Subject: Parcel sorting robots for our regional depots

We are the national postal operator and sort small parcels over holes in the floor. We will tender for 600 robots a year. Each is a low vehicle that carries one parcel and drops it into a floor chute.

Parcels weigh up to 15 kg and measure up to 320 x 350 mm. Many are film bags that stick. They must enter the chute sliding, on a slope of 30 degrees or more, because those that pitch over an edge get damaged. Chutes lie on both sides of the lane. The robot must serve either side without turning itself, and be empty within 3 s of stopping.

Lanes and printed floor codes (40 mm square) are 700 mm apart, and robot and load must turn within that. Standing, it may take 550 x 550 mm and 400 mm of height. Two people lift it, so 40 kg is the limit. It should do 2 m/s, and stop laden from that within 1.5 m. Tiles dip by up to 5 mm. The halls are indoors, 5 to 35 °C, with paper dust.

We run two shifts, 300 days a year. We need four hours between charges, a charge within 10 minutes from our 48 V docks, and five years from a battery. Our own staff must be able to change a worn drive wheel in 30 minutes with hand tools.

The floor is fenced, but every robot needs a stop button to ISO 13849, category 3, PL d. A hand caught under the load carrier must not be squeezed with more than 200 N.

We aim at €9,000 a robot. The likely builder is a light-metal and plastics shop. It can't injection-mould anything wider than 350 mm, and assembles by hand with two fitters.

**Design reasoning**

**1. What the brief loads onto the robot**

I budget 32 kg for the robot. A count piece by piece comes to about 36 kg, so I size the drives for 36 + 15 = 51 kg. Three cases matter:
- a laden stop at 2.5 m/s²: 51 x 2.5 = 128 N at the floor
- tipping 15 kg that lies off centre
- a parcel leaving over one side.

**2. Getting sticky bags out on a slope**

- A level belt can't give the 30 degree slope.
- A plain tipping tray at 35 degrees only empties if friction stays below tan 35° = 0.70, which film on rubber can exceed.

So the tray tips 35 degrees and has a belt as its floor. The belt is 312 mm wide, on rollers 416 mm apart, between end walls 364 mm apart. It slides on a low-friction film: 15 kg x 9.81 x 0.25 = 37 N. The bought 24 V motor roller gives 0.9 N m / 0.0165 m = 55 N.

**3. Serving both sides**

On a central hinge at this height (240 mm), the tipped tray's edge would swing down to 130 mm, into the body. Tipping both ways therefore needs two hinge lines, and a latch on each that must be proven shut. I use one hinge on a turntable instead.
- A crossed roller bearing, 55 x 120 x 15, carries it.
- A 20-tooth steel pinion drives a 112-tooth acetal ring. The 1.5 N m gear motor thus gives about 8 N m at the table. Acetal on steel runs dry, so it holds no dust.
- The tray is 430 x 470 mm. Its corners sweep 2 x √(215² + 235²) = 637 mm, inside the 700 mm lane.
- A slip ring in the hollow middle feeds the tray.

**4. Tipping within 46 mm**

With the tray down, the drive's two pivots lie only 46 mm apart; tipped, they are 96 mm apart. A screw actuator is longer when closed than its own 50 mm stroke, so it doesn't fit. A crank of 25.5 mm with a link of 71.5 mm does. It parks near dead centre at both ends, where the load hardly turns the motor.

The hinge is 110 mm off centre. Tray (8.8 kg) and a parcel 100 mm further out give 9.81 x (8.8 x 0.11 + 15 x 0.21) = 40 N m. At the smallest link lever, about 80 mm, that is 505 N, and at most 505 x 0.0255 = 13 N m on the crank. The 200 W servo and 50:1 gearbox give 28 N m rated.

The link's anchor isn't screwed down. In lifting, the link presses it onto the hinge plate. If the tray closes on a hand, the link pulls the anchor up two posts against springs, by up to 16 mm. The controller also reopens the tray at 5 N m.

The tipped tray leaves the crank uncovered, and the fence doesn't protect staff who work inside it. Before release, a folding cover between tray and turntable must close off crank and link at every tilt. Only 3 mm lie between the neck's rim and the tipping motor, so a trial must show that the cover folds away there without jamming as the tray comes down.

**5. Keeping two wheels on a dipping floor**

Eight unsprung swivel castors carry the body. Drive wheels fixed to the chassis would hang free in a dip, so each sits on a sprung arm with 2.85 degrees, or 6 mm, of travel each way.
- The spring gives 1.6 N/mm x 32 mm = 51 N. At the tyre that is 51 x 218/120 = 93 N, and with the unit's own weight about 126 N.
- The pivot lies 34 mm above the floor and 120 mm behind the axle. Braking in forward travel therefore presses the tyre down with 34/120 = 0.28 of its force.
- At a friction of 0.4 both tyres brake with 114 N: 2.2 m/s², or 0.9 m from 2 m/s.

A stop at 2.5 m/s² needs 64 N x 0.076 m = 4.9 N m per wheel, and the drives give 12 N m rated. Shape, not torque, picks them. The flat motors are 68 mm long and leave 52 mm between them for the floor camera. A 97 mm motor on the same flange would cross the centre line.

The camera's lens stands 65 mm above the floor and sees 2 x 65 x tan 42.5° = 119 mm, so a 40 mm code stays in view when the robot runs off its line.

**6. Five-minute charging**

Four hours at an estimated mean of 50 W take 200 Wh. Two lithium titanate modules of 24 V, 5 Ah in series hold 240 Wh and take 60 A, which fills them in 5 minutes. Iron phosphate cells are lighter, but in a pack of this capacity the brief's 10 minutes mean charging at 5C (200 Wh in 1/6 h is 1,200 W), which few of them bear for thousands of cycles. Four charges a day make 6,000 in five years, against a cell life of 15,000.

**7. Stopping safely**

A bought safety relay (category 3, PL d) reads the button's two channels. The controller brakes at once. After 1.5 s the relay removes torque from every drive and the spring brakes close. The button sits in a cup at the rear, 4 mm inside the bumper line, so that a wall can't press it.

**8. A body the shop can afford**

Shell and tray exceed the 350 mm press, and the price leaves no room for large steel moulds.
- The shell is vacuum-formed ABS, 3 mm, routed for its windows.
- The tray is rotomoulded polyethylene, 3.5 mm; this makes its hollow walls in one piece.
- The chassis is one laser-cut 5 mm aluminium plate with tapped holes, so most units screw down without brackets.
- The 8 mm top plate is pocketed to 2.5 mm between its ribs to save weight.

**Making**

- Laser-cut 5052 sheet, bent where needed: chassis, belly pan, rear cover, straps, brackets, belt bed. Holes for threads and dowels are finished on the mill.
- Milled 6061: wheel arms, pivot and hinge blocks, motor rib. Laser-cut 6061: end frames, rails. Turned 6061: rims, deck and plate posts, idler.
- Sand-cast A356, then machined: the turntable's neck, a cup 200 mm across that would waste most of a billet.
- Steel C45: crank, pinion, hinge pin, anchor.
- Moulded: EPDM bumper (pressed in a rubber mould, as it is wider than 350 mm), polyurethane tyres on their rims, polypropylene wheel tubs that keep dust off the electrics, polycarbonate visor and lenses.
- Bought: wheel drives, servo and gearbox, drives, batteries, computer, camera, sensors, bearings, motor roller, belt.

**Cables**

- 10 mm² cores run from the battery through an 80 A service plug and a contactor to the fuse block. Each drive has its own run from there.
- Motor leads have a slack loop at each arm. Leads to the tray pass through the slip ring, then along the hinge.

**Assembly**

1. Screw castors and posts to the chassis. Put each finished wheel unit in from below.
2. Fit camera, wheel tubs, charging port, drives, batteries and boards.
3. Stand the springs on the wheel arms. Add the deck with turn motor and bearing, then neck and slip ring. Plug in the harness while the body is open.
4. Fit bumper and belly pan, lower the shell, then add rear cover and top plate.
5. Build hinge, tipping drive and tray on the hinge plate at the bench. Drop it on two dowels and drive four screws.
6. Drop in the conveyor, tension and track the belt, and set buffers and switches.

For service, a wheel unit drops out below once the belly pan and the stop plate under its arm are off, its motor is unplugged and the three screws of its pivot block are out. Fuses, plugs and boards are reached through a 192 x 92 mm rear hatch.

**Check against the brief**

- Parcel size: met, 364 mm between walls and 416 mm between rollers, for 320 x 350 mm.
- Payload of 15 kg: the drives carry it by calculation; its way over the low edge is to be tested.
- Slope: met on the tray, 35 degrees against 30. Its edge ends about 205 mm above the floor with no guide below, so parcels may still pitch into the chute: a slide must be added, on the robot or, if the operator agrees, at the chute. The tipped tray's low lip stays 12 mm inside the bumper line, so whether limp bags clear the body is to be tested.
- Either side, empty in 3 s: 90/110 + 198/360 + 416/605 = 2.1 s without ramps, if the tray travels fore and aft and so turns only 90 degrees to either side; to be tested.
- Lane of 700 mm: met, 637 mm with the tray level. Tipped, it would sweep up to 690 mm, so it turns only when level.
- Size: met, 500 x 500 x 360 mm with the tray level, against 550 x 550 x 400 mm. Missed in height while it empties: the tipped tray's high edge reaches 240 + 323 x sin 35° + 120 x cos 35° = 524 mm, so the operator must confirm that this height is free beside the chutes, or hinge and tray must change.
- Mass: 32 kg budgeted, 36 kg counted; met either way against 40 kg, with 4 kg left for the strips, cover, pads and any slide or charger still to come.
- Speed: met, 300 rpm on 152 mm wheels is 2.4 m/s against 2.
- Stop in 1.5 m: 0.9 m by calculation, 1.1 m with both wheels in 5 mm dips, plus reaction; to be tested.
- Dips of 5 mm: met, 6 mm of travel, which leaves 1 mm for tyre wear.
- Floor codes: reading at speed to be tested.
- Dust and temperature: to be tested.
- Four hours: to be tested, as it rests on the 50 W. Charging: 5 minutes at 60 A; met if the docks give at least 30 A up to the full pack's voltage, which is above 48 V. The operator must confirm both, or a charger must be added. Battery life: 6,000 of 15,000 rated cycles; the maker must confirm that rating at 60 A.
- Wheel change in 30 minutes: to be tested.
- Stop function: relay rated PL d; the whole chain is to be assessed. If the controller fails to brake, the robot runs on for 2 x 1.5 = 3 m before the relay acts, so a monitor must trip it sooner.
- Squeeze of 200 N: missed near the hinge, and under the low edge while the tray tips, where no spring yields. In closing, springs and tray weight give 214 x 0.08 + 8.8 x 9.81 x 0.11 = 26.6 N m. That is 145 N at the keel's edge, 183 mm from the hinge, but over 200 N within 133 mm of it. Something thicker than about 40 mm can also run the anchor to its stop, and then only the drive's 5 N m limit protects. Before release, thin pressure-sensitive strips under the tray, at its low edge and wherever else a hand fits, must make it stop and reverse while it tips or closes, but not while it stands tipped, when a leaving parcel may press it onto the top plate. The squeeze must then measure no more than 200 N at all these places, also with 15 kg on the tray. The model doesn't yet have these strips or the folding cover over crank and link.
- €9,000: not costed; the tender needs a priced parts list. Formed shell, rotomoulded tray, laser-cut plate and catalogue drives serve it.
- Builder: injection mouldings met, the widest (visor) is about 305 mm against 350. Whether two fitters can assemble 600 a year isn't shown; the work must be timed.

Trade-offs I accept:
- The castors are unsprung, so payload adds no grip.
- Changing a battery means taking off tray, top plate, rear cover and shell.
Still open:
- A 15 kg parcel, unless it is flat, briefly lifts the sprung anchor as it crosses the low edge, and the tray may dip as far as the top plate. The plate needs rubber pads to catch it, which aren't drawn yet; then this needs a test.

design.py (build123d, millimetres) builds the pieces and their assembly, and ends with product, the parts list, where each made piece names the folder of its shop programs. Its other words: bodies: what moves as one, the first standing still; joins: how the copies of a body hold; joints: a tree, each at 0 in the pose drawn; stops: copies that meet at the end of a range; loops: pins that close a linkage; couples: gears, screws, belts and cables; followers: pushed along until they touch; rolls: how it runs on the floor; springs: their two ends; cables: drawn only; order: each copy with the way it comes from, and how far; show: about six seconds of the product at work; along: threaded on before the wire is fixed; carries: the load of its use; yearly: how many are made in a year; spec: the ratings, loads, sizes and flows of such a product; turn: leaves its place by turning; drives: what moves each axis; tools: tool points with their payload. Part 1 of 4:

FILE: design.py
"""Parcel sorting robot: two driven wheels, a turntable, and a belt tray that tips. The front is toward -x."""

import functools
import math

from build123d import *


# Threads and screw holes
PITCH = {3: 0.5, 4: 0.7, 5: 0.8, 6: 1, 8: 1.25}
CLEAR = {3: 3.4, 4: 4.5, 5: 5.5, 6: 6.6}
SINK = 2.24  # ISO 10642 head, in thread diameters
LEAD_IN = 0.5
DOWEL, DOWEL_HOLE = (4, 10), 6  # ISO 2338 m6 in H7 holes; the depth of a blind one
DOWEL_SLOT = 6  # a pair of dowels is pressed into one piece; the other has a hole and a slot, this long and H7 wide

# Plan of the body: four flats joined by shallow arcs. Every other outline lies at an inset from it.
BODY = 250
CORNER_R = 340
CORNER_OFF = 52.3  # each arc's centre lies this far beyond the middle, in x and y
CREASE_R = 20

# Shell
SHELL_ROWS = [(0, 50), (2, 160), (27, 175), (41, 176.5), (47, 182)]  # inset and height
SHELL_Z, SHELL_TOP = SHELL_ROWS[0][1], SHELL_ROWS[-1][1]
SHELL_WALL = 3
SHELL_EDGE_R = 5
SHELL_MOUTH = 88  # inset of the opening under the top plate
LEAN = (SHELL_ROWS[1][0] - SHELL_ROWS[0][0]) / (SHELL_ROWS[1][1] - SHELL_Z)
DOME_Z, DOME_HOLE = 63, 12.2
DOME_ANGLES = [40.4 + 3.92 * k for k in range(5)]  # about the corner arc's centre, from x
HATCH, HATCH_Z = (192, 92), 108  # in the rear face; service plug, fuses, main board and computer are reached here
COVER, COVER_T, COVER_X, COVER_SCREWS = (190, 90, 10), 2, 237, (83, 24)  # a shallow pan on two posts, sunk in the hatch; its back lies at COVER_X
COVER_POST, COVER_POST_L, COVER_VENTS = 15, 87, (57, -24)
BUTTON_Y, BUTTON_Z, BUTTON_HOLE = 58, 120, 16.2  # start and power buttons in the cover
CUP_D, CUP_BORE, CUP_DEEP, CUP_FLOOR, CUP_FLANGE = 66, 63, 20, 34, (72, 1.5)  # the stop button's head lies 4 behind the bumper, 5.5 above the cup's rim, with 16.5 all round for fingers

# Front: visor, lamps, sensor strip and charging port
VISOR_Z = (115.5, 138.5)
VISOR_TIP = [(106, 115.5), (138, 124), (147.5, 141), (138.5, 148.5), (101, 138.5)]  # y and z, round the end of the slot
VISOR_FLANGE, VISOR_WALL = 5, 2.4
LENS_EDGE = [(96, 114), (160, 114), (160, 154), (80, 131)]
LENS_T, GLUE = 2, 0.05
STRIP_HALF, STRIP_Z = (90, 71), (116.2, 135.5)
EYE_Y, EYE_Z, EYE_D = (-51, -25.5, 25.5, 51), 123, 8
FRONT_BOARD, FRONT_BOARD_X, FRONT_BOARD_Z, FRONT_PLUG_Y = (236, 30), -230, 127, 85
FRONT_BOSS_Y, FRONT_BOSS_D, FRONT_PILOT = (-72, 0, 72), 6, 2.3
BOARD_T = 1.6
PORT, PORT_Z, PORT_R, PORT_PLAY = (67, 34), 84.5, 2.5, 0.5
PORT_X, PORT_DEEP, PORT_FLOOR = -232, 13, 3  # the block's back lies at PORT_X; it stands on the chassis, and the shell goes down in front of it
PORT_MOUTH, BEZEL_X = 2, -249.1  # the mouth's inset from the port's outline, and the face of the bezel that lines the shell's window
CELL, CELL_PITCH, CELL_HIGH = 8.6, 11, 10
PORT_SCREW_Y = 27.3
PORT_ROOT_R, PORT_CORNER_R = 1, 1.5  # half a wall, where the walls and the spines' covers meet the block's floor; the hollow's corners, behind the bezel
CONTACT_T, FINGER_W, FINGER_L = 1.5, 6, 12
SPINE, SPINE_COVER = (3 * CELL_PITCH + FINGER_W, 7), 2.2  # the block is moulded all round each comb's spine, which holds it both ways
TERMINAL, TERMINAL_W = (12, -18), 12  # off the middle: plus on the right, minus on the left, 12 apart
CONTACT_Z = [s * CELL_PITCH / 2 - 3 for s in (-1, 1)]  # undersides, from the port's middle

# Bumper, belly pan, chassis
PAN_Z, PAN_T, PAN_INSET = 18, 2, 35
PAN_VENT, PAN_EDGE = (44, 4), 0.3  # slots that give the computer air; every cut edge is broken, on both sides
BUMPER_OUTSIDE = [(32, 20), (0, 34), (0, 45)]
BUMPER_INSIDE = [(46, 20), (46, 24.5), (33, 24.5), (8, 36), (8, 48)]
CHASSIS_Z, CHASSIS_T, CHASSIS_INSET = 48, 5, 4
FLOOR = CHASSIS_Z + CHASSIS_T
TRIM_INSET = 1  # the black strip between bumper and shell


def quartered(*spots):
    return [(sx * x, sy * y) for x, y in spots for sx in (-1, 1) for sy in (-1, 1)]


def circle_of(d, count, start=0, at=(0, 0)):
    return [(at[0] + d / 2 * math.cos(a), at[1] + d / 2 * math.sin(a)) for a in (math.radians(start + 360 * k / count) for k in range(count))]


CASTORS = quartered((180, 72), (60, 172))
CASTOR_D, CASTOR_W, CASTOR_CORE, CASTOR_TRAIL, CASTOR_ROOM = 35, 14, 24, 10, 60
CASTOR_STEM, CASTOR_HEXAGON = 8, 24  # they screw in from below
CASTOR_BEARING, CASTOR_SPACER = (5, 16, 5), 7  # 625-2RS, moulded into the core; a spacer on each side of it holds it in the fork
PAN_POSTS = quartered((198, 20), (128, 172))
COVER_POSTS = [(COVER_X - COVER_POST / 2, s * COVER_SCREWS[0]) for s in (-1, 1)]
PLATE_POSTS, PLATE_POST_D, PLATE_POST_SPIGOT = quartered((112, 156)), 12, 8
DECK_POSTS, DECK_POST_D = quartered((56, 56)), 16
MOTOR_WELL, WHEEL_WELL, TAIL_WELL = (84, 160), (160, 67, 109.5), (111, 30)  # x, y, and the wheel wells' middle; a wheel unit drops out through them
HEAT_SINK_X = 166
CHASSIS_WINDOWS = [(99, 0, 44, 92), (HEAT_SINK_X, 0, 52, 68), (0, -210, 130, 44), (0, 210, 130, 44)]  # for the turn motor and the computer's heat sink, and to save weight under the batteries

# Top plate
PLATE_T, PLATE_INSET, PLATE_CREASE, PLATE_HOLE, PLATE_EDGE_R = 8, 48, 25, 205, 2
PLATE_POCKET, PLATE_POCKET_R, PLATE_RIM, PLATE_RIB = 5.5, 11, 10, 22

# Wheel units
WHEEL_D, WHEEL_W, WHEEL_Y = 152, 36, 118
AXLE_Z = WHEEL_D / 2
SERVO, SERVO_PILOT, SERVO_PCD, SERVO_SHAFT = 60, 50, 70, 14  # 60 mm servo flange
WHEEL_SERVO_D, WHEEL_SERVO_L, WHEEL_SERVO_Y, WHEEL_RATIO = 80, 68, 94, 10  # flat motors leave the turning axis free for the camera
WHEEL_CAP, WHEEL_PLUG = (20, 24), (35, 10)  # the end cap's length and its flat, from the axis; the plugs' faces and their offset
HUB_SPIGOT, HUB_PCD, HUB_D, HUB_FACE, RIM_PCD = 82, 94, 88, 21, 100
RIM_D, RIM_RECESS, RIM_WEB, RIM_GROOVE = 136, 124, 8, (5, 1.5)
RIM_SEAT = WHEEL_SERVO_Y + HUB_FACE - (WHEEL_Y - WHEEL_W / 2)  # from the rim's inner edge to its web
ARM_T, ARM_Y, ARM_RING, ARM_BOSS = 14, 91, 54, 10
PIVOT = (120, -42)  # x and z from the axle; it lies low and behind, so that braking presses the tyre down with 0.28 of its force
ARM_GUSSET = [(74, PIVOT[1] + ARM_BOSS), (50, 12)]
ARM_TAIL, ARM_SWING = (-106, -12.5, 6), 2.85  # the tail's end, underside and top; degrees each way
PIVOT_PIN, PIVOT_PRESS, PIVOT_BORE = (10, 40), 0.02, 12  # a hardened pin, pressed into the arm, runs in a bush in each cheek of the block
PIVOT_ENDS, PIVOT_H, PIVOT_CHEEK, PIVOT_GAP, PIVOT_THROAT = (-21, 29), 26, 13, ARM_T + 2.2, 15  # x from the pin
PIVOT_BLOCK_SCREWS = [(22, 0), *[(-14, s * (PIVOT_GAP + PIVOT_CHEEK) / 2) for s in (-1, 1)]]
PIVOT_BLOCK_DOWELS, PIVOT_SINK = [(22, s * 15) for s in (-1, 1)], (9, 5.7)  # the dowels set the wheel's direction
DROOP_PLATE, DROOP_PLATE_T, DROOP_X, DROOP_SCREW_Y = (18, 62), 5, -89, 24  # it bridges the well under the arm's tail
SPRING_X, SPRING_D, SPRING_WIRE, SPRING_COILS, SPRING_FREE = -98, 20, 1.8, 11, 85  # 1.6 N/mm and 52 N: a tyre bears 126 N, and loses 5 N for each millimetre that the floor dips
SEAT_D, SEAT_T, SEAT_SPIGOT, SEAT_PEG, SEAT_PRESS = 21, 3, (16, 7), (6, 6), 0.09
TUB_R, TUB_Z, TUB_HALF, TUB_WALL, TUB_DRAFT = 83, 27, 27, 2, 1  # the arch and its centre's height, half the width at the foot; it keeps the tyre's dirt off the electrics
TUB_Y, TUB_FOOT, TUB_SCREW = 120, (17, 20), (92, 8)
TUB_ARCH, TUB_NOTCH = (58, 29), (-21, 45)  # the inner wall clears the arm's ring, and below this height its beam and tail

# Deck and turntable
DECK_Z, DECK_T, DECK_X, DECK_HALF, DECK_RELIEF = 141, 8, (-70, 122), 92, (90, 2)
SLEW_BORE, SLEW_OD, SLEW_B, SLEW_PCI, SLEW_PCO, SLEW_SEAT = 55, 120, 15, 65, 105, 1  # crossed roller bearing 55 x 120 x 15
SLEW_PLAY = 0.04
SLEW_Z = DECK_Z + DECK_T - SLEW_SEAT
SPRING_Z = AXLE_Z + ARM_TAIL[2] + SEAT_T
SPRING_L = DECK_Z - SEAT_T - SPRING_Z
MODULE, RING_TEETH, PINION_TEETH, BACKLASH = 1.5, 112, 20, 0.12
RING_T, RING_BORE, RING_PCD = 12, 124, 146
PINION_X, PINION_Z, PINION_HUB, PINION_FACE = MODULE * (RING_TEETH + PINION_TEETH) / 2, 149.5, (20, 7), 8.5
TURN_MOTOR_BOSS, TURN_MOTOR_PCD, TURN_MOTOR_SINK, TURN_SHAFT = 22, 28, (6.5, 3.2), 8
RING_SCREWS, ZERO_SPOT = circle_of(RING_PCD, 4), circle_of(RING_PCD, 1, -60)[0]
SLIP_D, SLIP_FLANGE, SLIP_SHAFT, GROMMET_HOLE = 30, (50, 3), 20, 26  # slip ring; a grommet in the deck grips its shaft and lets it find its own axis
SLIP_SCREWS, SLIP_THREAD = circle_of(40, 3, 90), 7
SLIP_TOP, SLIP_WAIST, SLIP_FOOT = 196, 151, 138  # the lower leads leave the shaft's end, and go through the grommet ahead of it
NECK_D = 200
NECK_Z, NECK_FLOOR, NECK_FLAT, NECK_WALL, NECK_H, NECK_DRAFT = 166, 8, 180, 6.5, 45, 1.2
NECK_HUB, NECK_SPIGOT, NECK_STEP, NECK_BORE, NECK_STOCK = (76, 3), 4, 1.5, SLIP_D + 0.2, 1.5
TABLE = NECK_Z + NECK_FLOOR

# Tray
TRAY_L = 430
TRAY_SIDE = [(73, 196), (235, 270), (235, 340), (213, 360)]  # y and z
TRAY_CORNER_R, TRAY_LEDGE_R, TRAY_EDGE_R = 12, 5, 3
TRAY_WALL, TRAY_INSIDE_R = 3.5, 1.5
TRAY_CHANNEL = (364, 300)  # length between the walls, and height of the ledges
TRAY_WELL = (340, 285)
TRAY_HOLE, TRAY_SWING, TRAY_SLOT = 206, 3, (17, 132)  # round the neck, and a slot for each hinge block; with the tray down no gap takes a finger
TRAY_FLOOR = TRAY_SIDE[0][1] + TRAY_WALL
TRAY_SLOPE = (TRAY_SIDE[1][1] - TRAY_SIDE[0][1]) / (TRAY_SIDE[1][0] - TRAY_SIDE[0][0])
TRAY_BUSH, TRAY_BUSH_FLANGE, TRAY_BUSH_HOLES = 8, (20, 2), (8.5, 10.5)  # the screws clamp bushes, not plastic, and their heads lie flush in them; the front holes locate the tray, the rear ones let it grow
TRAY_SCREW_Y = (-60, 0, 60)

# Hinge and tipping drive. Outlines give y and z from the hinge.
HINGE_Y, HINGE_Z, HINGE_D, TIP = 110, 240, 12, 35
HINGE_BEARING, BEARING_PRESS = (12, 28, 8), 0.01  # 6001; outer rings sit in K7 seats
BASE_D, BASE_T, BASE_BORE, BASE_WINDOW = 178, 5, 54, (18.5, 24)  # the hinge plate: tray and tipping drive are built on it, and come off with its four screws
BASE_SCREWS, BASE_DOWELS = [(s * x, y) for x, y in ((54, 62), (22, -66)) for s in (-1, 1)], [(s * 60, -30) for s in (-1, 1)]
BASE_TOP = TABLE + BASE_T
BLOCK_X, BLOCK_T, BLOCK_BOSS = 28, 14, 19
BLOCK_OUTLINE = [(-76, BASE_TOP - HINGE_Z), (-31, BASE_TOP - HINGE_Z), (-31, -38), (0, -11), (-6, 18), (-50, 10), (-50, -18), (-62, -47), (-76, -47)]
BLOCK_SCREW_Y, BLOCK_DOWEL_Y = (55, 73), (39, 64)
TIPPED_SWITCH_R, SWITCH_GAP = 42, 1  # the tipped switch stands in the rear block, level with the hinge, and looks at the rib
RIB_X, RIB_T = 16, 10
BAR, BAR_SLOT, BARS = 20, 1.5, [(-155, -26), (35, 12)]
RIB_ENDS = (BARS[0][0] + BAR / 2 - BAR_SLOT, BARS[1][0] - BAR / 2 + BAR_SLOT)
RIB_OUTLINE = [(RIB_ENDS[0], -36), (-44, -36), (-22, -27), (8, -15), (RIB_ENDS[1], 2), (RIB_ENDS[1], 22), (-105, 22), (-130, -16), (RIB_ENDS[0], -16)]
EAR_OUTLINE = [(-13, -8), (-6, -14), (8, -15), (RIB_ENDS[1], 2), (RIB_ENDS[1], 22), (-7, 22), (-13, 8)]
RIB_WINDOW = (14, 22)  # width and degrees of the slot that runs past the tipped switch: metal comes under it 3.5 degrees before the stroke's end
CRANK_AT, ANCHOR_AT = (-83, -9), (-93, -54)
GEARBOX_L, GEARBOX_PILOT, GEARBOX_PCD, TIP_SERVO_L, TIP_RATIO = 76, 40, 52, 97, 50
CRANK_R, CRANK_T, CRANK_HUB, CRANK_BOSS, CRANK_X = 25.5, 14, 14, 8, 28  # the boss reaches into the rib
KEY_W, KEY_TOP = 5, 9.3  # DIN 6885 key 5 x 5: the hub's keyway reaches this far from the axis
LINK_L, LINK_T, LINK_EYE, LINK_X, LINK_BUSH, LINK_THREAD = 71.5, 8, 8.5, 43, 12, 8
ANCHOR_T, ANCHOR_X, ANCHOR_L, ANCHOR_TOE = 16, 52, 48, (8, 10)  # lifting, the link presses the anchor on the hinge plate; its toes stand on both sides of the link
RELIEF, RELIEF_Y, RELIEF_GUIDE = 16, 15, 10  # closing on a hand or a parcel, the link pulls the anchor up two greased posts by this much, against their springs
RELIEF_D, RELIEF_WIRE, RELIEF_COILS, RELIEF_L, RELIEF_FREE = 16, 1.7, 12, 46, 75
RELIEF_STEM, RELIEF_HEAD, RELIEF_PLAY = 12, 3, 0.06
PIN_HEAD, PIN_GROOVE, CLIP_GROOVE, CLIP_PLAY = (16, 3), (11, 6), (11.5, 1.1), 0.2
BUFFERS = [(s * 45, HINGE_Y + BARS[0][0]) for s in (-1, 1)]
BUFFER, BUFFER_STUD, BUFFER_SQUEEZE = (25, 12), 18, 0.3  # screwed up against the low bar and locked, so that they bear the tray before the link does
FRAME_X, FRAME_T, FRAME_FOOT, FRAME_HALF = 159, 8, 68, 170
FRAME_WINDOWS = [(s * 92, 240, 36, 18) for s in (-1, 1)]
TIP_DRIVE_AT = (15, 233)  # y and z on the rear end frame

# Conveyor
ROLLER_D, ROLLER_L, ROLLER_Y, ROLLER_Z = 32, 314, 211, 283.5
IDLER_Y = 205  # it can go 6 further out, 1.3 % of the belt's length, and still clear the tray's lip by 1.5
CROWN = (0.4, 60)  # both rollers lose this much diameter over this length at each end, which centres the belt
BELT_W, BELT_T = 312, 1
RAIL_X, RAIL_T, RAIL_Z, RAIL_END_R, RAIL_KNEE = FRAME_X, FRAME_T, 264.5, 12, 178
RAIL_SCREW_Y, BED_SCREW_Y, BED_SCREW_Z, RAIL_LEAD_SLOT = (-120, 120), (-100, 0, 100), 283, 5
TAKE_UP_Y, JACK_X, JACK_L = 194, 162.5, 20  # the idler slides in slots that end here; a jack screw in each end of its axle tensions and tracks the belt
AXLE_D, AXLE_FLAT, AXLE_BODY, IDLER_BORE, IDLER_BEARING = 12, 10, 14, 22, (12, 24, 6)  # 6901 with C3 play
IDLER_PRESS = 0.02  # the outer rings turn under the belt's pull, and sit in N7 seats
BED_T, BED_HALF, BED_FLANGE, BED_LIP = 2, 182, (150, 24), (149, 18)  # half length and depth of the flanges and of the lips
LINER = (298, 356, 0.5)  # the belt's fabric back slides on it: 15 kg at a friction of 0.25 take 37 of the roller's 55 N
BED_TOP = ROLLER_Z + ROLLER_D / 2 - LINER[2]

# Electrics on the chassis. Boxes give length, width, height; places give x, y and a turn.
BATTERY, BATTERY_Y, BATTERY_PEG_X = (190, 92, 104), 196, 80  # a module outside each wheel: 120 Wh in 1.8 litres
STRAP_W, STRAP_T, STRAP_FOOT, STRAP_PAD, STRAP_SCREW_X = 24, 3, 21, 2, 111
STRAP_SCREWS = quartered((STRAP_SCREW_X, BATTERY_Y))
PANEL, PANEL_T, PANEL_LEG, PANEL_BRIDGE, PANEL_X = (188, 91, 30), 4, 18, 40, 130  # width, height, feet; it stands over the main board, and faces the hatch
PANEL_Z, PANEL_UNITS = PANEL[1] - PANEL_BRIDGE / 2, {"fuse block": -40, "fuse": 31}
PANEL_SCREWS = [(PANEL_X + 21, s * (PANEL[0] - PANEL_LEG) / 2) for s in (-1, 1)]
PORT_BRACKET, PORT_BRACKET_T, PORT_WINDOW = (76, 51, 24), 3, (46, 22)  # width, height, foot
PORT_WINDOW_Z = PORT_Z - FLOOR - 2
PORT_BRACKET_SCREWS = [(PORT_X + 17, s * 29) for s in (-1, 1)]
CAMERA_HAT, CAMERA_HAT_T = (30, 90, 30, 24), 3  # width, span, height, feet; it bridges the motors' well, with the camera on the turning axis
CAMERA_FOOT_X, CAMERA_SCREW, CAMERA_LENS_HOLE = 58, 12, 15
CAMERA_WINDOW = (92, 70)  # in the belly pan; the camera sees 120 x 90 of the floor
RING_LIGHT, RING_LIGHT_BORE, RING_LIGHT_X = (66, 44), 16, 27
MAIN_BOARD, MAIN_BOARD_X, BOARD_LIFT = (102, 146), 170, (6, 20)  # the computer lies below, the main board with its plugs on top
BOARD_POSTS = [(MAIN_BOARD_X + x, y) for x, y in quartered((46, 68))]
MAIN_PLUGS = {  # x and y on the board
    "left drive": (-31, -66), "precharge": (-17, -66), "drive contactor": (-5.5, -66), "charge contactor": (8.5, -66), "power": (21.5, -66), "front left domes": (34, -66),
    "safe supply": (-33, 66), "supply": (-20, 66), "safe signals": (-6, 66), "right drive": (12, 66), "battery": (29, 66),
    "zero": (-44, -52), "turn motor": (-44, -32), "ring light": (-44, -8), "tip drive": (-44, 20), "belt": (-44, 42),
    "rear left domes": (44, -54), "computer": (44, -40), "front board": (44, 23), "front right domes": (44, 41), "rear right domes": (44, 54),
}
BOXES = {
    "wheel drive": ((118, 76, 26), [(-152, -87, -90), (-152, 87, 90)]),
    "tip drive": ((90, 58, 24), []),  # it rides in the tray
    "contactor": ((46, 30, 52), [(-95, 0, 0), (-143, 0, 0)]),  # for the drives, and for charging
    "precharge": ((46, 24, 24), [(-204, 63, 90)]),
    "fuse": ((64, 36, 30), []),  # these two hang on the fuse panel
    "fuse block": ((76, 36, 30), []),
    "safety relay": ((118, 22, 90), [(168, 116, 0)]),
    "converter 24": ((74, 62, 30), [(157, -127, 0)]),
    "converter 12": ((58, 38, 22), [(150, 148, 0)]),
}
BOX_EAR, BOX_EAR_T = 9, 3
BOX_SCREWS = [spot for (length, _, _), places in BOXES.values() for x, y, turn in places for spot in circle_of(length - BOX_EAR, 2, turn, (x, y))]


def box_ears(kind):
    return [(s * (BOXES[kind][0][0] - BOX_EAR) / 2, 0) for s in (-1, 1)]


def at_pivots(spots):
    return [(PIVOT[0] + x, s * ARM_Y + y) for s in (-1, 1) for x, y in spots]


PIVOT_SCREWS, PIVOT_DOWELS = at_pivots(PIVOT_BLOCK_SCREWS), at_pivots(PIVOT_BLOCK_DOWELS)
DROOP_SPOTS = [(DROOP_X, s * ARM_Y) for s in (-1, 1)]
DROOP_SCREWS = [(x, y + s * DROOP_SCREW_Y) for x, y in DROOP_SPOTS for s in (-1, 1)]
CAMERA_FEET, RING_LIGHT_HOLES = ([(s * x, 0) for s in (-1, 1)] for x in (CAMERA_FOOT_X, RING_LIGHT_X))
TUB_SCREWS = quartered((TUB_SCREW[0], TUB_Y + TUB_SCREW[1]))
CHASSIS_THREADS = {3: BOARD_POSTS, 4: PAN_POSTS + STRAP_SCREWS + TUB_SCREWS + PORT_BRACKET_SCREWS + PANEL_SCREWS + CAMERA_FEET + DROOP_SCREWS + BOX_SCREWS, 5: PIVOT_SCREWS, CASTOR_STEM: CASTORS}
BLOCK_SCREWS, BLOCK_DOWELS = ([(s * (BLOCK_X + BLOCK_T / 2), y) for s in (-1, 1) for y in ys] for ys in (BLOCK_SCREW_Y, BLOCK_DOWEL_Y))
ANCHOR_SCREWS = [(ANCHOR_X + ANCHOR_T / 2, HINGE_Y + ANCHOR_AT[0] + s * RELIEF_Y) for s in (-1, 1)]
SPRING_SPOTS = [(SPRING_X, s * ARM_Y) for s in (-1, 1)]
RAIL_SCREWS, TRAY_SCREWS = ([(s * (FRAME_X + FRAME_T / 2), y) for s in (-1, 1) for y in ys] for ys in (RAIL_SCREW_Y, TRAY_SCREW_Y))

UP = (Align.CENTER, Align.CENTER, Align.MIN)
DOWN = (Align.CENTER, Align.CENTER, Align.MAX)
X, Y, Z = Vector(1, 0, 0), Vector(0, 1, 0), Vector(0, 0, 1)


# ---------------------------------------------------------------- features that many pieces share


def place(origin, z_dir=Z, x_dir=None):
    return Location(Plane(origin=origin, x_dir=x_dir, z_dir=z_dir) if x_dir else Plane(origin=origin, z_dir=z_dir))


def on(z, spots, z_dir=Z):
    return [place((x, y, z), z_dir, X) for x, y in spots]


def drilled(d, depth):
    Cylinder(d / 2, depth, align=DOWN, mode=Mode.SUBTRACT)


def pointed(d, depth):
    """A blind hole that ends in the drill's point."""
    add(turned([(0, 0), (d / 2, 0), (d / 2, -depth), (0, -depth - 0.3 * d)]), mode=Mode.SUBTRACT)


def tapped(d, depth):
    """A blind thread, with its tap drill three pitches deeper."""
    drilled(d, depth)
    pointed(d - PITCH[d], depth + 3 * PITCH[d])


def reamed(d, depth):
    """A blind hole for a dowel, with the drill a little deeper than the reamer."""
    drilled(d, depth)
    pointed(d - 0.25, depth + 0.5)


def dowel_slot(spot, other):
    """It points at the pair's other dowel, so that it sets the direction and leaves their distance free."""
    with BuildSketch() as slot:
        with Locations(spot):
            SlotOverall(DOWEL_SLOT, DOWEL[0], rotation=math.degrees(math.atan2(other[1] - spot[1], other[0] - spot[0])))
    return slot.sketch.face()


def sunk(d, depth):
    """Clearance hole and seat for an ISO 10642 screw."""
    drilled(CLEAR[d], depth)
    Cone(0, SINK * d / 2, SINK * d / 2, align=DOWN, mode=Mode.SUBTRACT)


def lead_in(d):
    Cone(d / 2, d / 2 + LEAD_IN, LEAD_IN, align=DOWN, mode=Mode.SUBTRACT)


def turned(profile):
    """A solid of revolution about z, from radii and heights."""
    with BuildPart() as part:
        with BuildSketch(Plane.XZ):
            Polygon(*profile, align=None)
        revolve(axis=Axis.Z)
    return part.part


def folded(line, t, width):
    """A strip along x, t thick, whose middle follows line in y and z; inside radii are t."""
    with BuildPart() as strip:
        with BuildSketch(Plane.YZ):
            with BuildLine():
                FilletPolyline(*line, radius=1.5 * t)
                offset(amount=t / 2, kind=Kind.INTERSECTION, side=Side.BOTH)
            make_face()
            for end, before in ((line[0], line[1]), (line[-1], line[-2])):
                with Locations(Location(end, math.degrees(math.atan2(end[1] - before[1], end[0] - before[0])))):
                    Rectangle(t, 2 * t, align=(Align.MIN, Align.CENTER), mode=Mode.SUBTRACT)
        extrude(amount=width / 2, both=True)
    return strip.part


def channel(half, depth, t):
    """Middle line of a channel, from its outside sizes. Its back lies on z = 0, and its flanges end at z = depth."""
    web = math.copysign(t / 2, depth)
    return [(t / 2 - half, depth), (t / 2 - half, web), (half - t / 2, web), (half - t / 2, depth)]


def plan(inset, crease=CREASE_R):
    flat, r = BODY - inset, CORNER_R - inset
    half, crown = math.sqrt(r * r - (flat + CORNER_OFF) ** 2) - CORNER_OFF, r / math.sqrt(2) - CORNER_OFF
    with BuildSketch() as outline:
        with BuildLine():
            for quarter in range(4):
                a, b, c, d = (Vector(p).rotate(Axis.Z, 90 * quarter) for p in ((flat, -half), (flat, half), (crown, crown), (half, flat)))
                Line(a, b)
                ThreePointArc(b, c, d)
        make_face()
        fillet(outline.vertices(), crease)
    return outline.sketch.face()


def stacked(rows, crease=CREASE_R):
    """The plan, lofted through rows of inset and height."""
    return Solid.make_loft([Pos(0, 0, z) * plan(inset, crease).outer_wire() for inset, z in rows], ruled=True)


def edges_at(shape, z):
    return [e for e in shape.edges() if all(abs((e @ t).Z - z) < 0.01 for t in (0, 0.5, 1))]


def toothed(teeth):
    """Involute spur gear outline, 20 degrees, with a tooth on +x."""
    pitch = MODULE * teeth / 2
    base, root, tip = pitch * math.cos(math.radians(20)), pitch - 1.25 * MODULE, pitch + MODULE
    involute = lambda r: math.tan(a := math.acos(min(base / r, 1))) - a
    half = lambda r: (math.pi * MODULE / 2 - BACKLASH) / (2 * pitch) + involute(pitch) - involute(r)
    foot = max(base, root + 0.3 * MODULE)
    step = 2 * math.pi / teeth
    edges = []
    for k in range(teeth):
        at = lambda r, a: (r * math.cos(k * step + a), r * math.sin(k * step + a))
        heel = half(foot) + 0.2 * MODULE / root
        for s in (-1, 1):
            edges.append(Edge.make_line(at(root, s * heel), at(foot, s * half(foot))))
            edges.append(Edge.make_three_point_arc(*(at(r, s * half(r)) for r in (foot, pitch, tip))))
        edges.append(Edge.make_three_point_arc(at(tip, -half(tip)), at(tip, 0), at(tip, half(tip))))
        edges.append(Edge.make_line(at(root, heel), at(root, step - heel)))
    return Face(Wire(edges))


# ---------------------------------------------------------------- shell and front


@functools.cache
def shell_body(wall=0):
    """The shell's outside as one solid; with wall, the room inside it."""
    corners = [Vector(p) for p in SHELL_ROWS] + [Vector(BODY, SHELL_TOP)]
    normals = [Vector((b - a).Y, -(b - a).X).normalized() for a, b in zip(corners, corners[1:])]
    moved = [p + (m + n) * (wall / (1 + m.dot(n))) for p, m, n in zip(corners[1:], normals, normals[1:])]
    rows = [(wall, SHELL_Z)] + [(p.X, p.Y) for p in moved]
    body = stacked(rows, CREASE_R - wall)
    for (_, z), r in zip(rows[1:], (SHELL_EDGE_R - wall, SHELL_EDGE_R - wall, 3 + wall, SHELL_EDGE_R - wall)):
        body = body.fillet(r, edges_at(body, z))
    return body


@functools.cache
def behind_wall(depth):
    """All that lies deeper than this behind the shell's upright face."""
    return stacked([(depth + LEAN * (z - SHELL_Z), z) for z in (SHELL_Z, SHELL_TOP)], CREASE_R - depth)


def on_face(side, y, z, depth=0):
    """A place on the front (-1) or rear (+1) face: z outward, y up."""
    return place((side * (BODY - LEAN * (z - SHELL_Z) - depth), y, z), (side, 0, LEAN), (0, side, 0))


def dome_places():
    places, r = [], CORNER_R - LEAN * (DOME_Z - SHELL_Z)
    for sx, sy in quartered((1, 1)):
        for angle in map(math.radians, DOME_ANGLES):
            c, s = math.cos(angle), math.sin(angle)
            places.append(place((sx * (r * c - CORNER_OFF), sy * (r * s - CORNER_OFF), DOME_Z), (sx * c, sy * s, LEAN)))
    return places


def visor_outline(grow=0):
    """The slot across the front, in y and z."""
    with BuildSketch() as slot:
        with BuildLine():
            edge = Line((0, VISOR_Z[0]), VISOR_TIP[0])
            for spot in VISOR_TIP[1:4]:
                edge = TangentArc(edge @ 1, spot, tangent=edge % 1)
            FilletPolyline(VISOR_TIP[3], VISOR_TIP[4], (0, VISOR_Z[1]), radius=30)
            mirror(about=Plane.YZ)
        make_face()
        if grow:
            offset(amount=grow)
    return slot.sketch.face()


def lens_outline(side, grow=0):
    with BuildSketch() as lens:
        add(visor_outline(grow - 0.6))
        with BuildSketch(mode=Mode.INTERSECT) as edge:
            Polygon(*[(side * y, z) for y, z in LENS_EDGE][::side], align=None)
            fillet(edge.vertices(), 3)
            if grow:
                offset(amount=grow)
    return lens.sketch.face()


def from_front(outline):
    """An outline in y and z, drawn out along x through the front wall."""
    return Solid.extrude(Plane.YZ.offset(-BODY - 10) * outline, (70, 0, 0))


def port_outline(grow=0):
    with BuildSketch() as port:
        RectangleRounded(PORT[0] + 2 * grow, PORT[1] + 2 * grow, PORT_R + grow)
    return port.sketch.face()


def hatch_outline():
    with BuildSketch() as hatch:
        with Locations((0, HATCH_Z)):
            RectangleRounded(*HATCH, 5)
    return hatch.sketch.face()


def make_shell():
    with BuildPart() as shell:
        add(shell_body())
        add(shell_body(SHELL_WALL), mode=Mode.SUBTRACT)
        extrude(Pos(0, 0, SHELL_TOP + 1) * plan(SHELL_MOUTH), amount=10, dir=-Z, mode=Mode.SUBTRACT)
        add([from_front(visor_outline()), from_front(Pos(0, PORT_Z) * port_outline(PORT_PLAY))], mode=Mode.SUBTRACT)
        extrude(Plane.YZ.offset(BODY) * hatch_outline(), amount=10, dir=-X, mode=Mode.SUBTRACT)
        holes = [p * Solid.make_cylinder(DOME_HOLE / 2, 10, Plane.XY.offset(-7)) for p in dome_places()]
        add(holes, mode=Mode.SUBTRACT)
        with Locations(on(SHELL_TOP + 1, PLATE_POSTS)):
            drilled(PLATE_POST_SPIGOT + 0.5, 6)
    return shell.part


BUTTON_SPOTS = [(s * BUTTON_Y, BUTTON_Z - HATCH_Z) for s in (-1, 1)]
COVER_FLANGES = [size - 6 * COVER_T for size in COVER[:2]]  # their lengths; the corners stay open


def cover_holes():
    with BuildSketch() as holes:
        Circle(CUP_D / 2 + 0.2)
        with Locations(quartered(COVER_SCREWS)):
            Circle(CLEAR[4] / 2 + 0.25)
        with Locations(BUTTON_SPOTS):
            Circle(BUTTON_HOLE / 2)
        with Locations([(s * COVER_VENTS[0], COVER_VENTS[1]) for s in (-1, 1)]), GridLocations(7, 0, 4, 1):
            SlotOverall(22, 3, rotation=90)  # they let the buzzer's sound and warm air out
    return holes.sketch


def make_rear_cover():
    """Its back lies on z = 0, and its flanges stand out toward the hatch's edge."""
    (width, height, deep), t = COVER, COVER_T
    with BuildPart() as cover:
        add(folded(channel(height / 2, deep, t), t, COVER_FLANGES[0]))
        add(folded(channel(width / 2, deep, t), t, COVER_FLANGES[1]), rotation=(0, 0, 90))
        extrude(cover_holes(), amount=t, dir=Z, mode=Mode.SUBTRACT)
    return cover.part


COVER_THREADS = [place((COVER_POST / 2, 0, HATCH_Z + s * COVER_SCREWS[1] - FLOOR), X) for s in (-1, 1)]
POST_THREAD = 14


def make_cover_post():
    with BuildPart() as post:
        Box(COVER_POST, COVER_POST, COVER_POST_L, align=UP)
        with Locations(place((0, 0, 0), -Z)):
            tapped(5, POST_THREAD)
        with Locations(COVER_THREADS):
            drilled(4, COVER_POST)
    return post.part


CUP_TOP, CUP_CONE = CUP_DEEP + CUP_FLANGE[1], (CUP_BORE - CUP_FLOOR) / 2
CUP_OUTSIDE = [(CUP_FLOOR / 2 + 1, -COVER_T), (CUP_D / 2, (CUP_D - CUP_FLOOR) / 2 - 1 - COVER_T), (CUP_D / 2, CUP_DEEP), (CUP_FLANGE[0] / 2, CUP_DEEP), (CUP_FLANGE[0] / 2, CUP_TOP)]
CUP_INSIDE = [(CUP_BORE / 2 + LEAD_IN, CUP_TOP), (CUP_BORE / 2, CUP_TOP - LEAD_IN), (CUP_BORE / 2, CUP_CONE), (CUP_FLOOR / 2, 0), (BUTTON_HOLE / 2, 0), (BUTTON_HOLE / 2, -COVER_T)]


def make_stop_cup():
    """The button stands on z = 0. The flange lies on the outside of the cover, so that a blow on the button presses it home."""
    return turned(CUP_OUTSIDE + CUP_INSIDE)


VISOR_BACK = SHELL_WALL + GLUE + VISOR_WALL


def visor_layers():
    """The flange that is bonded behind the wall, and the pad that stands in the slot, each solid to the back."""
    windows = [Solid.extrude_taper(Plane.YZ.offset(-BODY) * lens_outline(s, -2.2), (40, 0, 0), 1) for s in (-1, 1)] + [from_front(Face(Wire.make_circle(EYE_D / 2 + 0.1, Plane((y, EYE_Z))))) for y in EYE_Y]
    flange = behind_wall(SHELL_WALL + GLUE) & from_front(visor_outline(VISOR_FLANGE))
    pad = behind_wall(LENS_T + GLUE) & from_front(visor_outline(-0.3))
    return (flange + pad) - windows


def visor_bosses():
    length = 15
    with BuildPart() as bosses:
        with Locations([place((FRONT_BOARD_X, y, FRONT_BOARD_Z), X) for y in FRONT_BOSS_Y]):
            add(turned([(0, -length), (FRONT_BOSS_D / 2 + 0.3, -length), (FRONT_BOSS_D / 2, 0), (FRONT_PILOT / 2 + 0.05, 0), (FRONT_PILOT / 2 - 0.08, -13), (0, -13)]))
    return bosses.part


def make_visor():
    with BuildPart() as visor:
        add(visor_layers())
        add(behind_wall(VISOR_BACK), mode=Mode.SUBTRACT)
        add(visor_bosses())
    return visor.part


def lens(side):
    with BuildPart() as part:
        add(behind_wall(0))
        add(from_front(lens_outline(side)), mode=Mode.INTERSECT)
        add(behind_wall(LENS_T), mode=Mode.SUBTRACT)
    return part.part


def make_left_lens():
    return lens(-1)


def make_right_lens():
    return lens(1)


def make_sensor_strip():
    low, high = (z - EYE_Z for z in STRIP_Z)
    with BuildPart() as strip:
        with BuildSketch() as outline:
            Polygon((-STRIP_HALF[0], low), (STRIP_HALF[0], low), (STRIP_HALF[1], high), (-STRIP_HALF[1], high), align=None)
            fillet(outline.vertices(), 0.6)
            with Locations([(y, 0) for y in EYE_Y]):
                Circle(EYE_D / 2 + 0.25, mode=Mode.SUBTRACT)
        extrude(amount=LENS_T)
    return strip.part


def make_contact():
    """A comb of four fingers. They point along +y; y = 0 is the back of the contact block."""
    with BuildPart() as comb:
        with BuildSketch() as outline:
            Rectangle(*SPINE, align=(Align.CENTER, Align.MAX))
            with Locations((TERMINAL[0], 0)):
                Rectangle(TERMINAL_W, TERMINAL_W / 2 - TERMINAL[1], align=(Align.CENTER, Align.MAX))
            with GridLocations(CELL_PITCH, 0, 4, 1):
                Rectangle(FINGER_W, FINGER_L, align=(Align.CENTER, Align.MIN))
            fillet([v for v in outline.vertices() if abs(v.Y) > 0.1], 0.7)
            with Locations(TERMINAL):
                Circle(CLEAR[5] / 2, mode=Mode.SUBTRACT)
        extrude(amount=CONTACT_T)
    return comb.part


CONTACT_PLACES = [place((0, CONTACT_Z[0] + CONTACT_T, 0), -Y, X), place((0, CONTACT_Z[1], 0), Y, -X)]  # in the contact block; the upper one is turned over


def port_recess():
    """The hollow that the dock's plug enters, round two rows of four cells."""
    with BuildPart() as recess:
        with BuildSketch(Plane.XY.offset(PORT_DEEP)):
            RectangleRounded(*(size - 2 * PORT_MOUTH for size in PORT), PORT_CORNER_R)
        extrude(amount=PORT_FLOOR - PORT_DEEP, taper=1)
        with BuildSketch(Plane.XY.offset(PORT_FLOOR)):
            Rectangle(5 * CELL_PITCH - CELL, 3 * CELL_PITCH - CELL)
        extrude(amount=CELL_HIGH, taper=1, mode=Mode.SUBTRACT)
        with BuildSketch(Plane.XY.offset(PORT_FLOOR + CELL_HIGH)):
            with GridLocations(CELL_PITCH, CELL_PITCH, 4, 2):
                Rectangle(CELL, CELL)
        extrude(amount=-CELL_HIGH, taper=1)
        fillet(edges_at(recess.part, PORT_FLOOR), PORT_ROOT_R)
        with Locations([(s * PORT_SCREW_Y, 0, PORT_FLOOR) for s in (-1, 1)]):
            Cylinder(CLEAR[3] / 2, PORT_FLOOR, align=DOWN)
    return recess.part


def port_body():
    with BuildPart() as body:
        extrude(port_outline(), amount=PORT_DEEP, dir=Z, taper=0.6)
        with BuildSketch():
            with Locations([(0, z + CONTACT_T / 2) for z in CONTACT_Z]):
                RectangleRounded(SPINE[0] + 2 * SPINE_COVER, CONTACT_T + 2 * SPINE_COVER, 1.5)
        extrude(amount=-SPINE[1] - SPINE_COVER, taper=1)
        fillet([e for e in edges_at(body.part, 0) if abs(e.center().X) < PORT_SCREW_Y and abs(e.center().Y) < PORT[1] / 2 - PORT_MOUTH], PORT_ROOT_R)
    return body.part


def make_contact_block():
    with BuildPart() as block:
        add(port_body())
        add(port_recess(), mode=Mode.SUBTRACT)
        with Locations(CONTACT_PLACES):
            add(make_contact(), mode=Mode.SUBTRACT)
    return block.part


def make_port_bezel():
    with BuildPart() as bezel:
        with BuildSketch():
            add(port_outline(PORT_PLAY - GLUE))
            add(port_outline(-PORT_MOUTH), mode=Mode.SUBTRACT)
        extrude(amount=SHELL_WALL)
    return bezel.part


def make_port_bracket():
    """Its upright's front lies at y = 0, its foot runs along +y."""
    (width, height, foot), t = PORT_BRACKET, PORT_BRACKET_T
    with BuildPart() as bracket:
        add(folded([(t / 2, height), (t / 2, t / 2), (foot, t / 2)], t, width))
        with BuildSketch(Plane.XZ):
            with Locations((0, PORT_WINDOW_Z)):
                RectangleRounded(*PORT_WINDOW, 2)
            with Locations([(s * PORT_SCREW_Y, PORT_Z - FLOOR) for s in (-1, 1)]):
                Circle(1.5)
        extrude(amount=-t, mode=Mode.SUBTRACT)
        with Locations([(y, x - PORT_X, t) for x, y in PORT_BRACKET_SCREWS]):
            drilled(CLEAR[4], t)
    return bracket.part


# ---------------------------------------------------------------- bumper, chassis, top plate


def bumper_outside():
    body = stacked(BUMPER_OUTSIDE)
    body = body.fillet(4, edges_at(body, BUMPER_OUTSIDE[1][1]))
    return body


def bumper_room():
    with BuildPart() as room:
        add(stacked(BUMPER_INSIDE[:2], 15) + stacked(BUMPER_INSIDE[2:], 15))
        with Locations(on(BUMPER_INSIDE[0][1], CASTORS[:4])):
            Cylinder(CASTOR_ROOM / 2, 10, align=UP)
    return room.part


def make_bumper():
    top = BUMPER_OUTSIDE[-1][1]
    with BuildPart() as bumper:
        add(bumper_outside())
        extrude(Pos(0, 0, top) * plan(CHASSIS_INSET, CREASE_R - CHASSIS_INSET), amount=CHASSIS_Z - top, dir=Z)  # the upstand bears under the chassis
        add(bumper_room(), mode=Mode.SUBTRACT)
    return bumper.part


def belly_pan_outline():
    with BuildSketch() as outline:
        add(plan(PAN_INSET))
        with Locations(CASTORS):
            Circle(CASTOR_ROOM / 2, mode=Mode.SUBTRACT)
        with Locations((0, -110), (0, 110)):
            RectangleRounded(122, 58, 6, mode=Mode.SUBTRACT)  # wheel and arm
        RectangleRounded(*CAMERA_WINDOW, 6, mode=Mode.SUBTRACT)
        with Locations(PAN_POSTS):
            Circle(CLEAR[4] / 2, mode=Mode.SUBTRACT)
        with Locations((HEAT_SINK_X, 0)), GridLocations(7, 0, 5, 1):
            SlotOverall(*PAN_VENT, rotation=90, mode=Mode.SUBTRACT)
    return outline.sketch.face()


def make_belly_pan():
    with BuildPart() as pan:
        extrude(belly_pan_outline(), amount=PAN_T, dir=Z)
        chamfer(edges_at(pan.part, 0) + edges_at(pan.part, PAN_T), PAN_EDGE)
    return pan.part


def chassis_outline():
    with BuildSketch() as outline:
        add(plan(CHASSIS_INSET, CREASE_R - CHASSIS_INSET))
        with BuildSketch(mode=Mode.SUBTRACT) as well:
            Rectangle(*MOTOR_WELL)
            with Locations((0, -WHEEL_WELL[2]), (0, WHEEL_WELL[2])):
                Rectangle(*WHEEL_WELL[:2])
            with Locations((0, -ARM_Y), (0, ARM_Y)):
                Rectangle(*TAIL_WELL, align=(Align.MAX, Align.CENTER))
            fillet(well.vertices(), 6)
        for x, y, length, width in CHASSIS_WINDOWS:
            with Locations((x, y)):
                RectangleRounded(length, width, 10, mode=Mode.SUBTRACT)
        with Locations(quartered((BATTERY_PEG_X, BATTERY_Y))):
            Circle(5.2, mode=Mode.SUBTRACT)
        for d, spots in ((6, DECK_POSTS), (5, PLATE_POSTS + COVER_POSTS)):
            with Locations(spots):
                Circle(CLEAR[d] / 2, mode=Mode.SUBTRACT)
    return outline.sketch.face()


def make_chassis():
    with BuildPart() as chassis:
        extrude(chassis_outline(), amount=CHASSIS_T, dir=Z)
        for d, spots in (*CHASSIS_THREADS.items(), (DOWEL[0], PIVOT_DOWELS)):
            with Locations(on(CHASSIS_T, spots)):
                drilled(d, CHASSIS_T)
    return chassis.part


def plate_pockets():
    with BuildSketch() as pockets:
        add(plan(PLATE_INSET + PLATE_RIM, PLATE_CREASE))
        Circle(PLATE_HOLE / 2 + 6, mode=Mode.SUBTRACT)
        for x, y in PLATE_POSTS[:2]:
            Rectangle(2 * BODY, PLATE_RIB, rotation=math.degrees(math.atan2(y, x)), mode=Mode.SUBTRACT)
    return [offset(offset(pocket, -PLATE_POCKET_R), PLATE_POCKET_R).face() for pocket in pockets.faces()]


def make_top_plate():
    pockets = plate_pockets()
    with BuildPart() as plate:
        extrude(plan(PLATE_INSET, PLATE_CREASE), amount=PLATE_T, dir=Z)
        fillet(edges_at(plate.part, PLATE_T), PLATE_EDGE_R)
        Cylinder(PLATE_HOLE / 2, PLATE_T, align=UP, mode=Mode.SUBTRACT)
        extrude(pockets, amount=PLATE_POCKET, dir=Z, mode=Mode.SUBTRACT)
        with Locations(on(PLATE_T, PLATE_POSTS)):
            sunk(5, PLATE_T)
    return plate.part


DECK_POST_L = DECK_Z - FLOOR
PLATE_POST_L = SHELL_TOP - FLOOR


def make_deck_post():
    with BuildPart() as post:
        Cylinder(DECK_POST_D / 2, DECK_POST_L, align=UP)
        chamfer(post.edges().filter_by(GeomType.CIRCLE), LEAD_IN)
        with Locations(place((0, 0, 0), -Z), (0, 0, DECK_POST_L)):
            tapped(6, POST_THREAD)
    return post.part


def make_plate_post():
    """The spigot passes through the shell's flange, so that the screw doesn't crush the plastic."""
    with BuildPart() as post:
        Cylinder(PLATE_POST_D / 2, PLATE_POST_L - SHELL_WALL - GLUE, align=UP)
        Cylinder(PLATE_POST_SPIGOT / 2, PLATE_POST_L, align=UP)
        chamfer(edges_at(post.part, 0) + edges_at(post.part, PLATE_POST_L), LEAD_IN)
        with Locations(place((0, 0, 0), -Z), (0, 0, PLATE_POST_L)):
            tapped(5, POST_THREAD)
    return post.part

def hat(span, height, foot, t):
    """Middle line of a hat section, from its outside span and height."""
    side = [(span / 2 + foot, t / 2), (span / 2 - t / 2, t / 2), (span / 2 - t / 2, height - t / 2)]
    return [(-y, z) for y, z in side] + side[::-1]


STRAP_LINE = hat(BATTERY[0] + 2 + 2 * STRAP_T, BATTERY[2] + STRAP_PAD + STRAP_T, STRAP_FOOT, STRAP_T)
CAMERA_LINE = hat(*CAMERA_HAT[1:], CAMERA_HAT_T)


def make_battery_strap():
    """It lies along y, and is fitted along the robot."""
    with BuildPart() as strap:
        add(folded(STRAP_LINE, STRAP_T, STRAP_W))
        with Locations([(0, s * STRAP_SCREW_X, STRAP_T) for s in (-1, 1)]):
            drilled(CLEAR[4], STRAP_T)
    return strap.part


PANEL_THREADS = [place((-y - along, 0, PANEL_Z), -Y) for kind, y in PANEL_UNITS.items() for along, _ in box_ears(kind)]


def make_fuse_panel():
    """A bridge on two legs. Its back lies at y = 0, and its feet run along +y."""
    (width, height, foot), t = PANEL, PANEL_T
    with BuildPart() as panel:
        add(folded([(t / 2, height), (t / 2, t / 2), (foot, t / 2)], t, width))
        with BuildSketch(Plane.XZ):
            RectangleRounded(width - 2 * PANEL_LEG, 2 * (height - PANEL_BRIDGE), t)
        extrude(amount=-foot, mode=Mode.SUBTRACT)
        with Locations(PANEL_THREADS):
            drilled(4, t)
        with Locations([(y, x - PANEL_X, t) for x, y in PANEL_SCREWS]):
            drilled(CLEAR[4], t)
    return panel.part


def make_camera_bracket():
    """It lies along y, and is fitted along the robot."""
    with BuildPart() as bracket:
        add(folded(CAMERA_LINE, CAMERA_HAT_T, CAMERA_HAT[0]))
        with Locations([(0, s * CAMERA_FOOT_X, CAMERA_HAT_T) for s in (-1, 1)]):
            drilled(CLEAR[4], CAMERA_HAT_T)
        with Locations((0, 0, CAMERA_HAT[2])):
            drilled(CAMERA_LENS_HOLE, CAMERA_HAT_T)
            for d, y in ((CLEAR[3], CAMERA_SCREW), (3, RING_LIGHT_X)):
                with Locations((0, -y), (0, y)):
                    drilled(d, CAMERA_HAT_T)
    return bracket.part


# ---------------------------------------------------------------- wheel units


def arm_outline():
    end, low, high = ARM_TAIL
    with BuildSketch() as outline:
        Circle(ARM_RING)
        with Locations(PIVOT):
            Circle(ARM_BOSS)
        Polygon((0, PIVOT[1] - ARM_BOSS), (PIVOT[0], PIVOT[1] - ARM_BOSS), (PIVOT[0], PIVOT[1] + ARM_BOSS), *ARM_GUSSET, align=None)
        with Locations((end / 2, (low + high) / 2)):
            RectangleRounded(-end, high - low, 2)
        offset(amount=12)
        offset(amount=-12)  # rounds the inside corners
    return outline.sketch.face()


ARM_SCREWS = circle_of(HUB_PCD, 6)


def make_wheel_arm():
    with BuildPart() as arm:
        extrude(arm_outline(), amount=ARM_T, dir=Z)
        with Locations((0, 0, ARM_T)):
            drilled(HUB_SPIGOT, ARM_T)  # H7, for the gearbox's spigot
            with Locations(ARM_SCREWS):
                drilled(CLEAR[5], ARM_T)
            with Locations(PIVOT):
                drilled(PIVOT_PIN[0] - PIVOT_PRESS, ARM_T)
                lead_in(PIVOT_PIN[0] - PIVOT_PRESS)
        with Locations(place((0, 0, 0), -Z), (0, 0, ARM_T)):
            lead_in(HUB_SPIGOT)
        with Locations(place((SPRING_X, ARM_TAIL[2], ARM_T / 2), Y)):
            pointed(SEAT_PEG[0], SEAT_PEG[1] + 1)
    return arm.part


PIVOT_W = PIVOT_GAP + 2 * PIVOT_CHEEK
PIVOT_MOUTH = place((0, PIVOT_W / 2, AXLE_Z + PIVOT[1] - CHASSIS_Z + PIVOT_H), Y)


def pivot_block_outline():
    front, rear = PIVOT_ENDS
    with BuildSketch() as outline:
        with Locations((front, 0)):
            Rectangle(rear - front, PIVOT_W, align=(Align.MIN, Align.CENTER))
        with Locations((PIVOT_THROAT, 0)):
            RectangleRounded(rear - front, PIVOT_GAP, 5.5, align=(Align.MAX, Align.CENTER), mode=Mode.SUBTRACT)
        fillet([v for v in outline.vertices() if not front + 1 < v.X < rear - 1], 2)
    return outline.sketch.face()


def make_pivot_block():
    """A fork that hangs under the chassis; its underside lies on z = 0."""
    with BuildPart() as block:
        extrude(pivot_block_outline(), amount=PIVOT_H, dir=Z)
        with Locations(PIVOT_MOUTH):
            drilled(PIVOT_BORE, PIVOT_W)  # H7, through both cheeks in one pass
        with Locations(on(0, PIVOT_BLOCK_SCREWS, -Z)):
            drilled(CLEAR[5], PIVOT_H)
            drilled(*PIVOT_SINK)
        with Locations(on(PIVOT_H, PIVOT_BLOCK_DOWELS[1:])):
            reamed(DOWEL[0], DOWEL_HOLE)
        extrude(Pos(0, 0, PIVOT_H) * dowel_slot(*PIVOT_BLOCK_DOWELS), amount=DOWEL_HOLE, dir=-Z, mode=Mode.SUBTRACT)
    return block.part


def make_droop_plate():
    with BuildPart() as plate:
        with BuildSketch():
            RectangleRounded(*DROOP_PLATE, 5)
            with Locations((0, -DROOP_SCREW_Y), (0, DROOP_SCREW_Y)):
                Circle(CLEAR[4] / 2 + 0.25, mode=Mode.SUBTRACT)
        extrude(amount=DROOP_PLATE_T)
    return plate.part


def rim_grooves():
    return [(WHEEL_W * f - RIM_GROOVE[0] / 2, WHEEL_W * f + RIM_GROOVE[0] / 2) for f in (0.25, 0.75)]


def make_rim():
    r, inner, bore = RIM_D / 2, RIM_RECESS / 2, HUB_D / 2
    keys = [p for a, b in rim_grooves() for p in ((r, a), (r - RIM_GROOVE[1], a), (r - RIM_GROOVE[1], b), (r, b))]  # they key the tyre on
    with BuildPart() as rim:
        add(turned([(inner, 0), (r, 0), *keys, (r, WHEEL_W), (inner, WHEEL_W), (inner, RIM_SEAT + RIM_WEB), (bore, RIM_SEAT + RIM_WEB), (bore, RIM_SEAT + LEAD_IN), (bore + LEAD_IN, RIM_SEAT), (inner, RIM_SEAT)]))
        with Locations(on(RIM_SEAT + RIM_WEB, circle_of(RIM_PCD, 8))):
            drilled(CLEAR[5], RIM_WEB)
    return rim.part


def tyre_body():
    with BuildPart() as body:
        Cylinder(WHEEL_D / 2, WHEEL_W, align=UP)
        fillet(body.edges().filter_by(GeomType.CIRCLE), 4)
    return body.part


def make_tyre():
    with BuildPart() as tyre:
        add(tyre_body())
        add(make_rim(), mode=Mode.SUBTRACT)
        Cylinder(RIM_RECESS / 2 + 1, WHEEL_W, align=UP, mode=Mode.SUBTRACT)
    return tyre.part


def tub_body(wall=0):
    """The tub's outside as one solid; with wall, the room inside it. It stands on z = 0, and +y is outward."""
    r, half, draft = TUB_R - wall, TUB_HALF - wall, math.radians(TUB_DRAFT)
    side, top = (r * math.cos(draft), TUB_Z + r * math.sin(draft)), TUB_Z + TUB_R + 1
    foot = side[0] + side[1] * math.tan(draft)
    with BuildPart() as body:
        with BuildSketch(Plane.XZ):
            with BuildLine():
                Polyline((-side[0], side[1]), (-foot, 0), (foot, 0), side)
                ThreePointArc(side, (0, TUB_Z + r), (-side[0], side[1]))
            make_face()
        extrude(amount=half + 1, both=True)
        with BuildSketch(Plane.YZ):
            Trapezoid(2 * half, top, 90 - TUB_DRAFT, align=(Align.CENTER, Align.MIN))
        extrude(amount=foot + 1, both=True, mode=Mode.INTERSECT)
        fillet([e for e in body.edges() if e.center().Z > 1 and abs(e.center().Y) > half / 2], 2 * TUB_WALL - wall)
    return body.part


def tub_opening():
    """Where the arm passes the inner wall; its edges lean 3 degrees, for the mould's shut-off."""
    (r, z), (y, height) = TUB_ARCH, TUB_NOTCH
    with BuildPart() as opening:
        with BuildSketch(Plane.YZ):
            Polygon((-3 * TUB_HALF, 0), (y + height * math.tan(math.radians(3)), 0), (y, height), (-3 * TUB_HALF, height), align=None)
        extrude(amount=2 * TUB_R, both=True)
        with BuildSketch(Plane.XZ.offset(-y)):
            with Locations((0, z)):
                Circle(r)
            with Locations((0, height)):
                Rectangle(2 * r, r, align=(Align.CENTER, Align.MIN), mode=Mode.INTERSECT)
        extrude(amount=3 * TUB_HALF + y)
    return opening.part


def make_wheel_tub():
    with BuildPart() as tub:
        add(tub_body())
        with BuildSketch():
            with Locations((0, TUB_SCREW[1])):
                RectangleRounded(2 * (TUB_R + TUB_FOOT[0]), TUB_FOOT[1], 4)
        extrude(amount=TUB_WALL, taper=TUB_DRAFT)
        fillet([e for e in edges_at(tub.part, TUB_WALL) if e.length > TUB_FOOT[1] / 2 and abs(abs(e.center().X) - TUB_R) < 1], TUB_WALL / 2)
        add([tub_body(TUB_WALL), tub_opening()], mode=Mode.SUBTRACT)
        with Locations([(s * TUB_SCREW[0], TUB_SCREW[1], TUB_WALL) for s in (-1, 1)]):
            drilled(CLEAR[4], TUB_WALL)
    return tub.part


def coil(d, wire, length):
    with BuildPart() as spring:
        Cylinder(d / 2, length, align=UP)
        Cylinder(d / 2 - wire, length, align=UP, mode=Mode.SUBTRACT)
    return spring.part


def make_spring():
    return coil(SPRING_D, SPRING_WIRE, SPRING_L)


def make_spring_seat():
    with BuildPart() as seat:
        Cylinder(SEAT_D / 2, SEAT_T, align=UP)
        Cylinder(SEAT_SPIGOT[0] / 2, SEAT_T + SEAT_SPIGOT[1], align=UP)
        Cylinder((SEAT_PEG[0] + SEAT_PRESS) / 2, SEAT_PEG[1], align=DOWN)
        chamfer(edges_at(seat.part, SEAT_T + SEAT_SPIGOT[1]) + edges_at(seat.part, -SEAT_PEG[1]), 1)
    return seat.part


# ---------------------------------------------------------------- deck and turntable


def deck_outline():
    front, rear = DECK_X
    side = [(front, 48), (SPRING_X - 12, 78), (SPRING_X - 12, ARM_Y + 11), (SPRING_X + 12, ARM_Y + 11), (SPRING_X + 26, DECK_HALF), (20, DECK_HALF), (70, 66), (rear, 20)]
    with BuildSketch() as outline:
        Polygon(*[(x, -y) for x, y in side], *side[::-1], align=None)
        fillet(outline.vertices(), 11)
        Circle(GROMMET_HOLE / 2, mode=Mode.SUBTRACT)
    return outline.sketch.face()


SLEW_SCREWS = circle_of(SLEW_PCO, 8, 22.5)
TURN_MOTOR_SCREWS = circle_of(TURN_MOTOR_PCD, 4, 45, (PINION_X, 0))
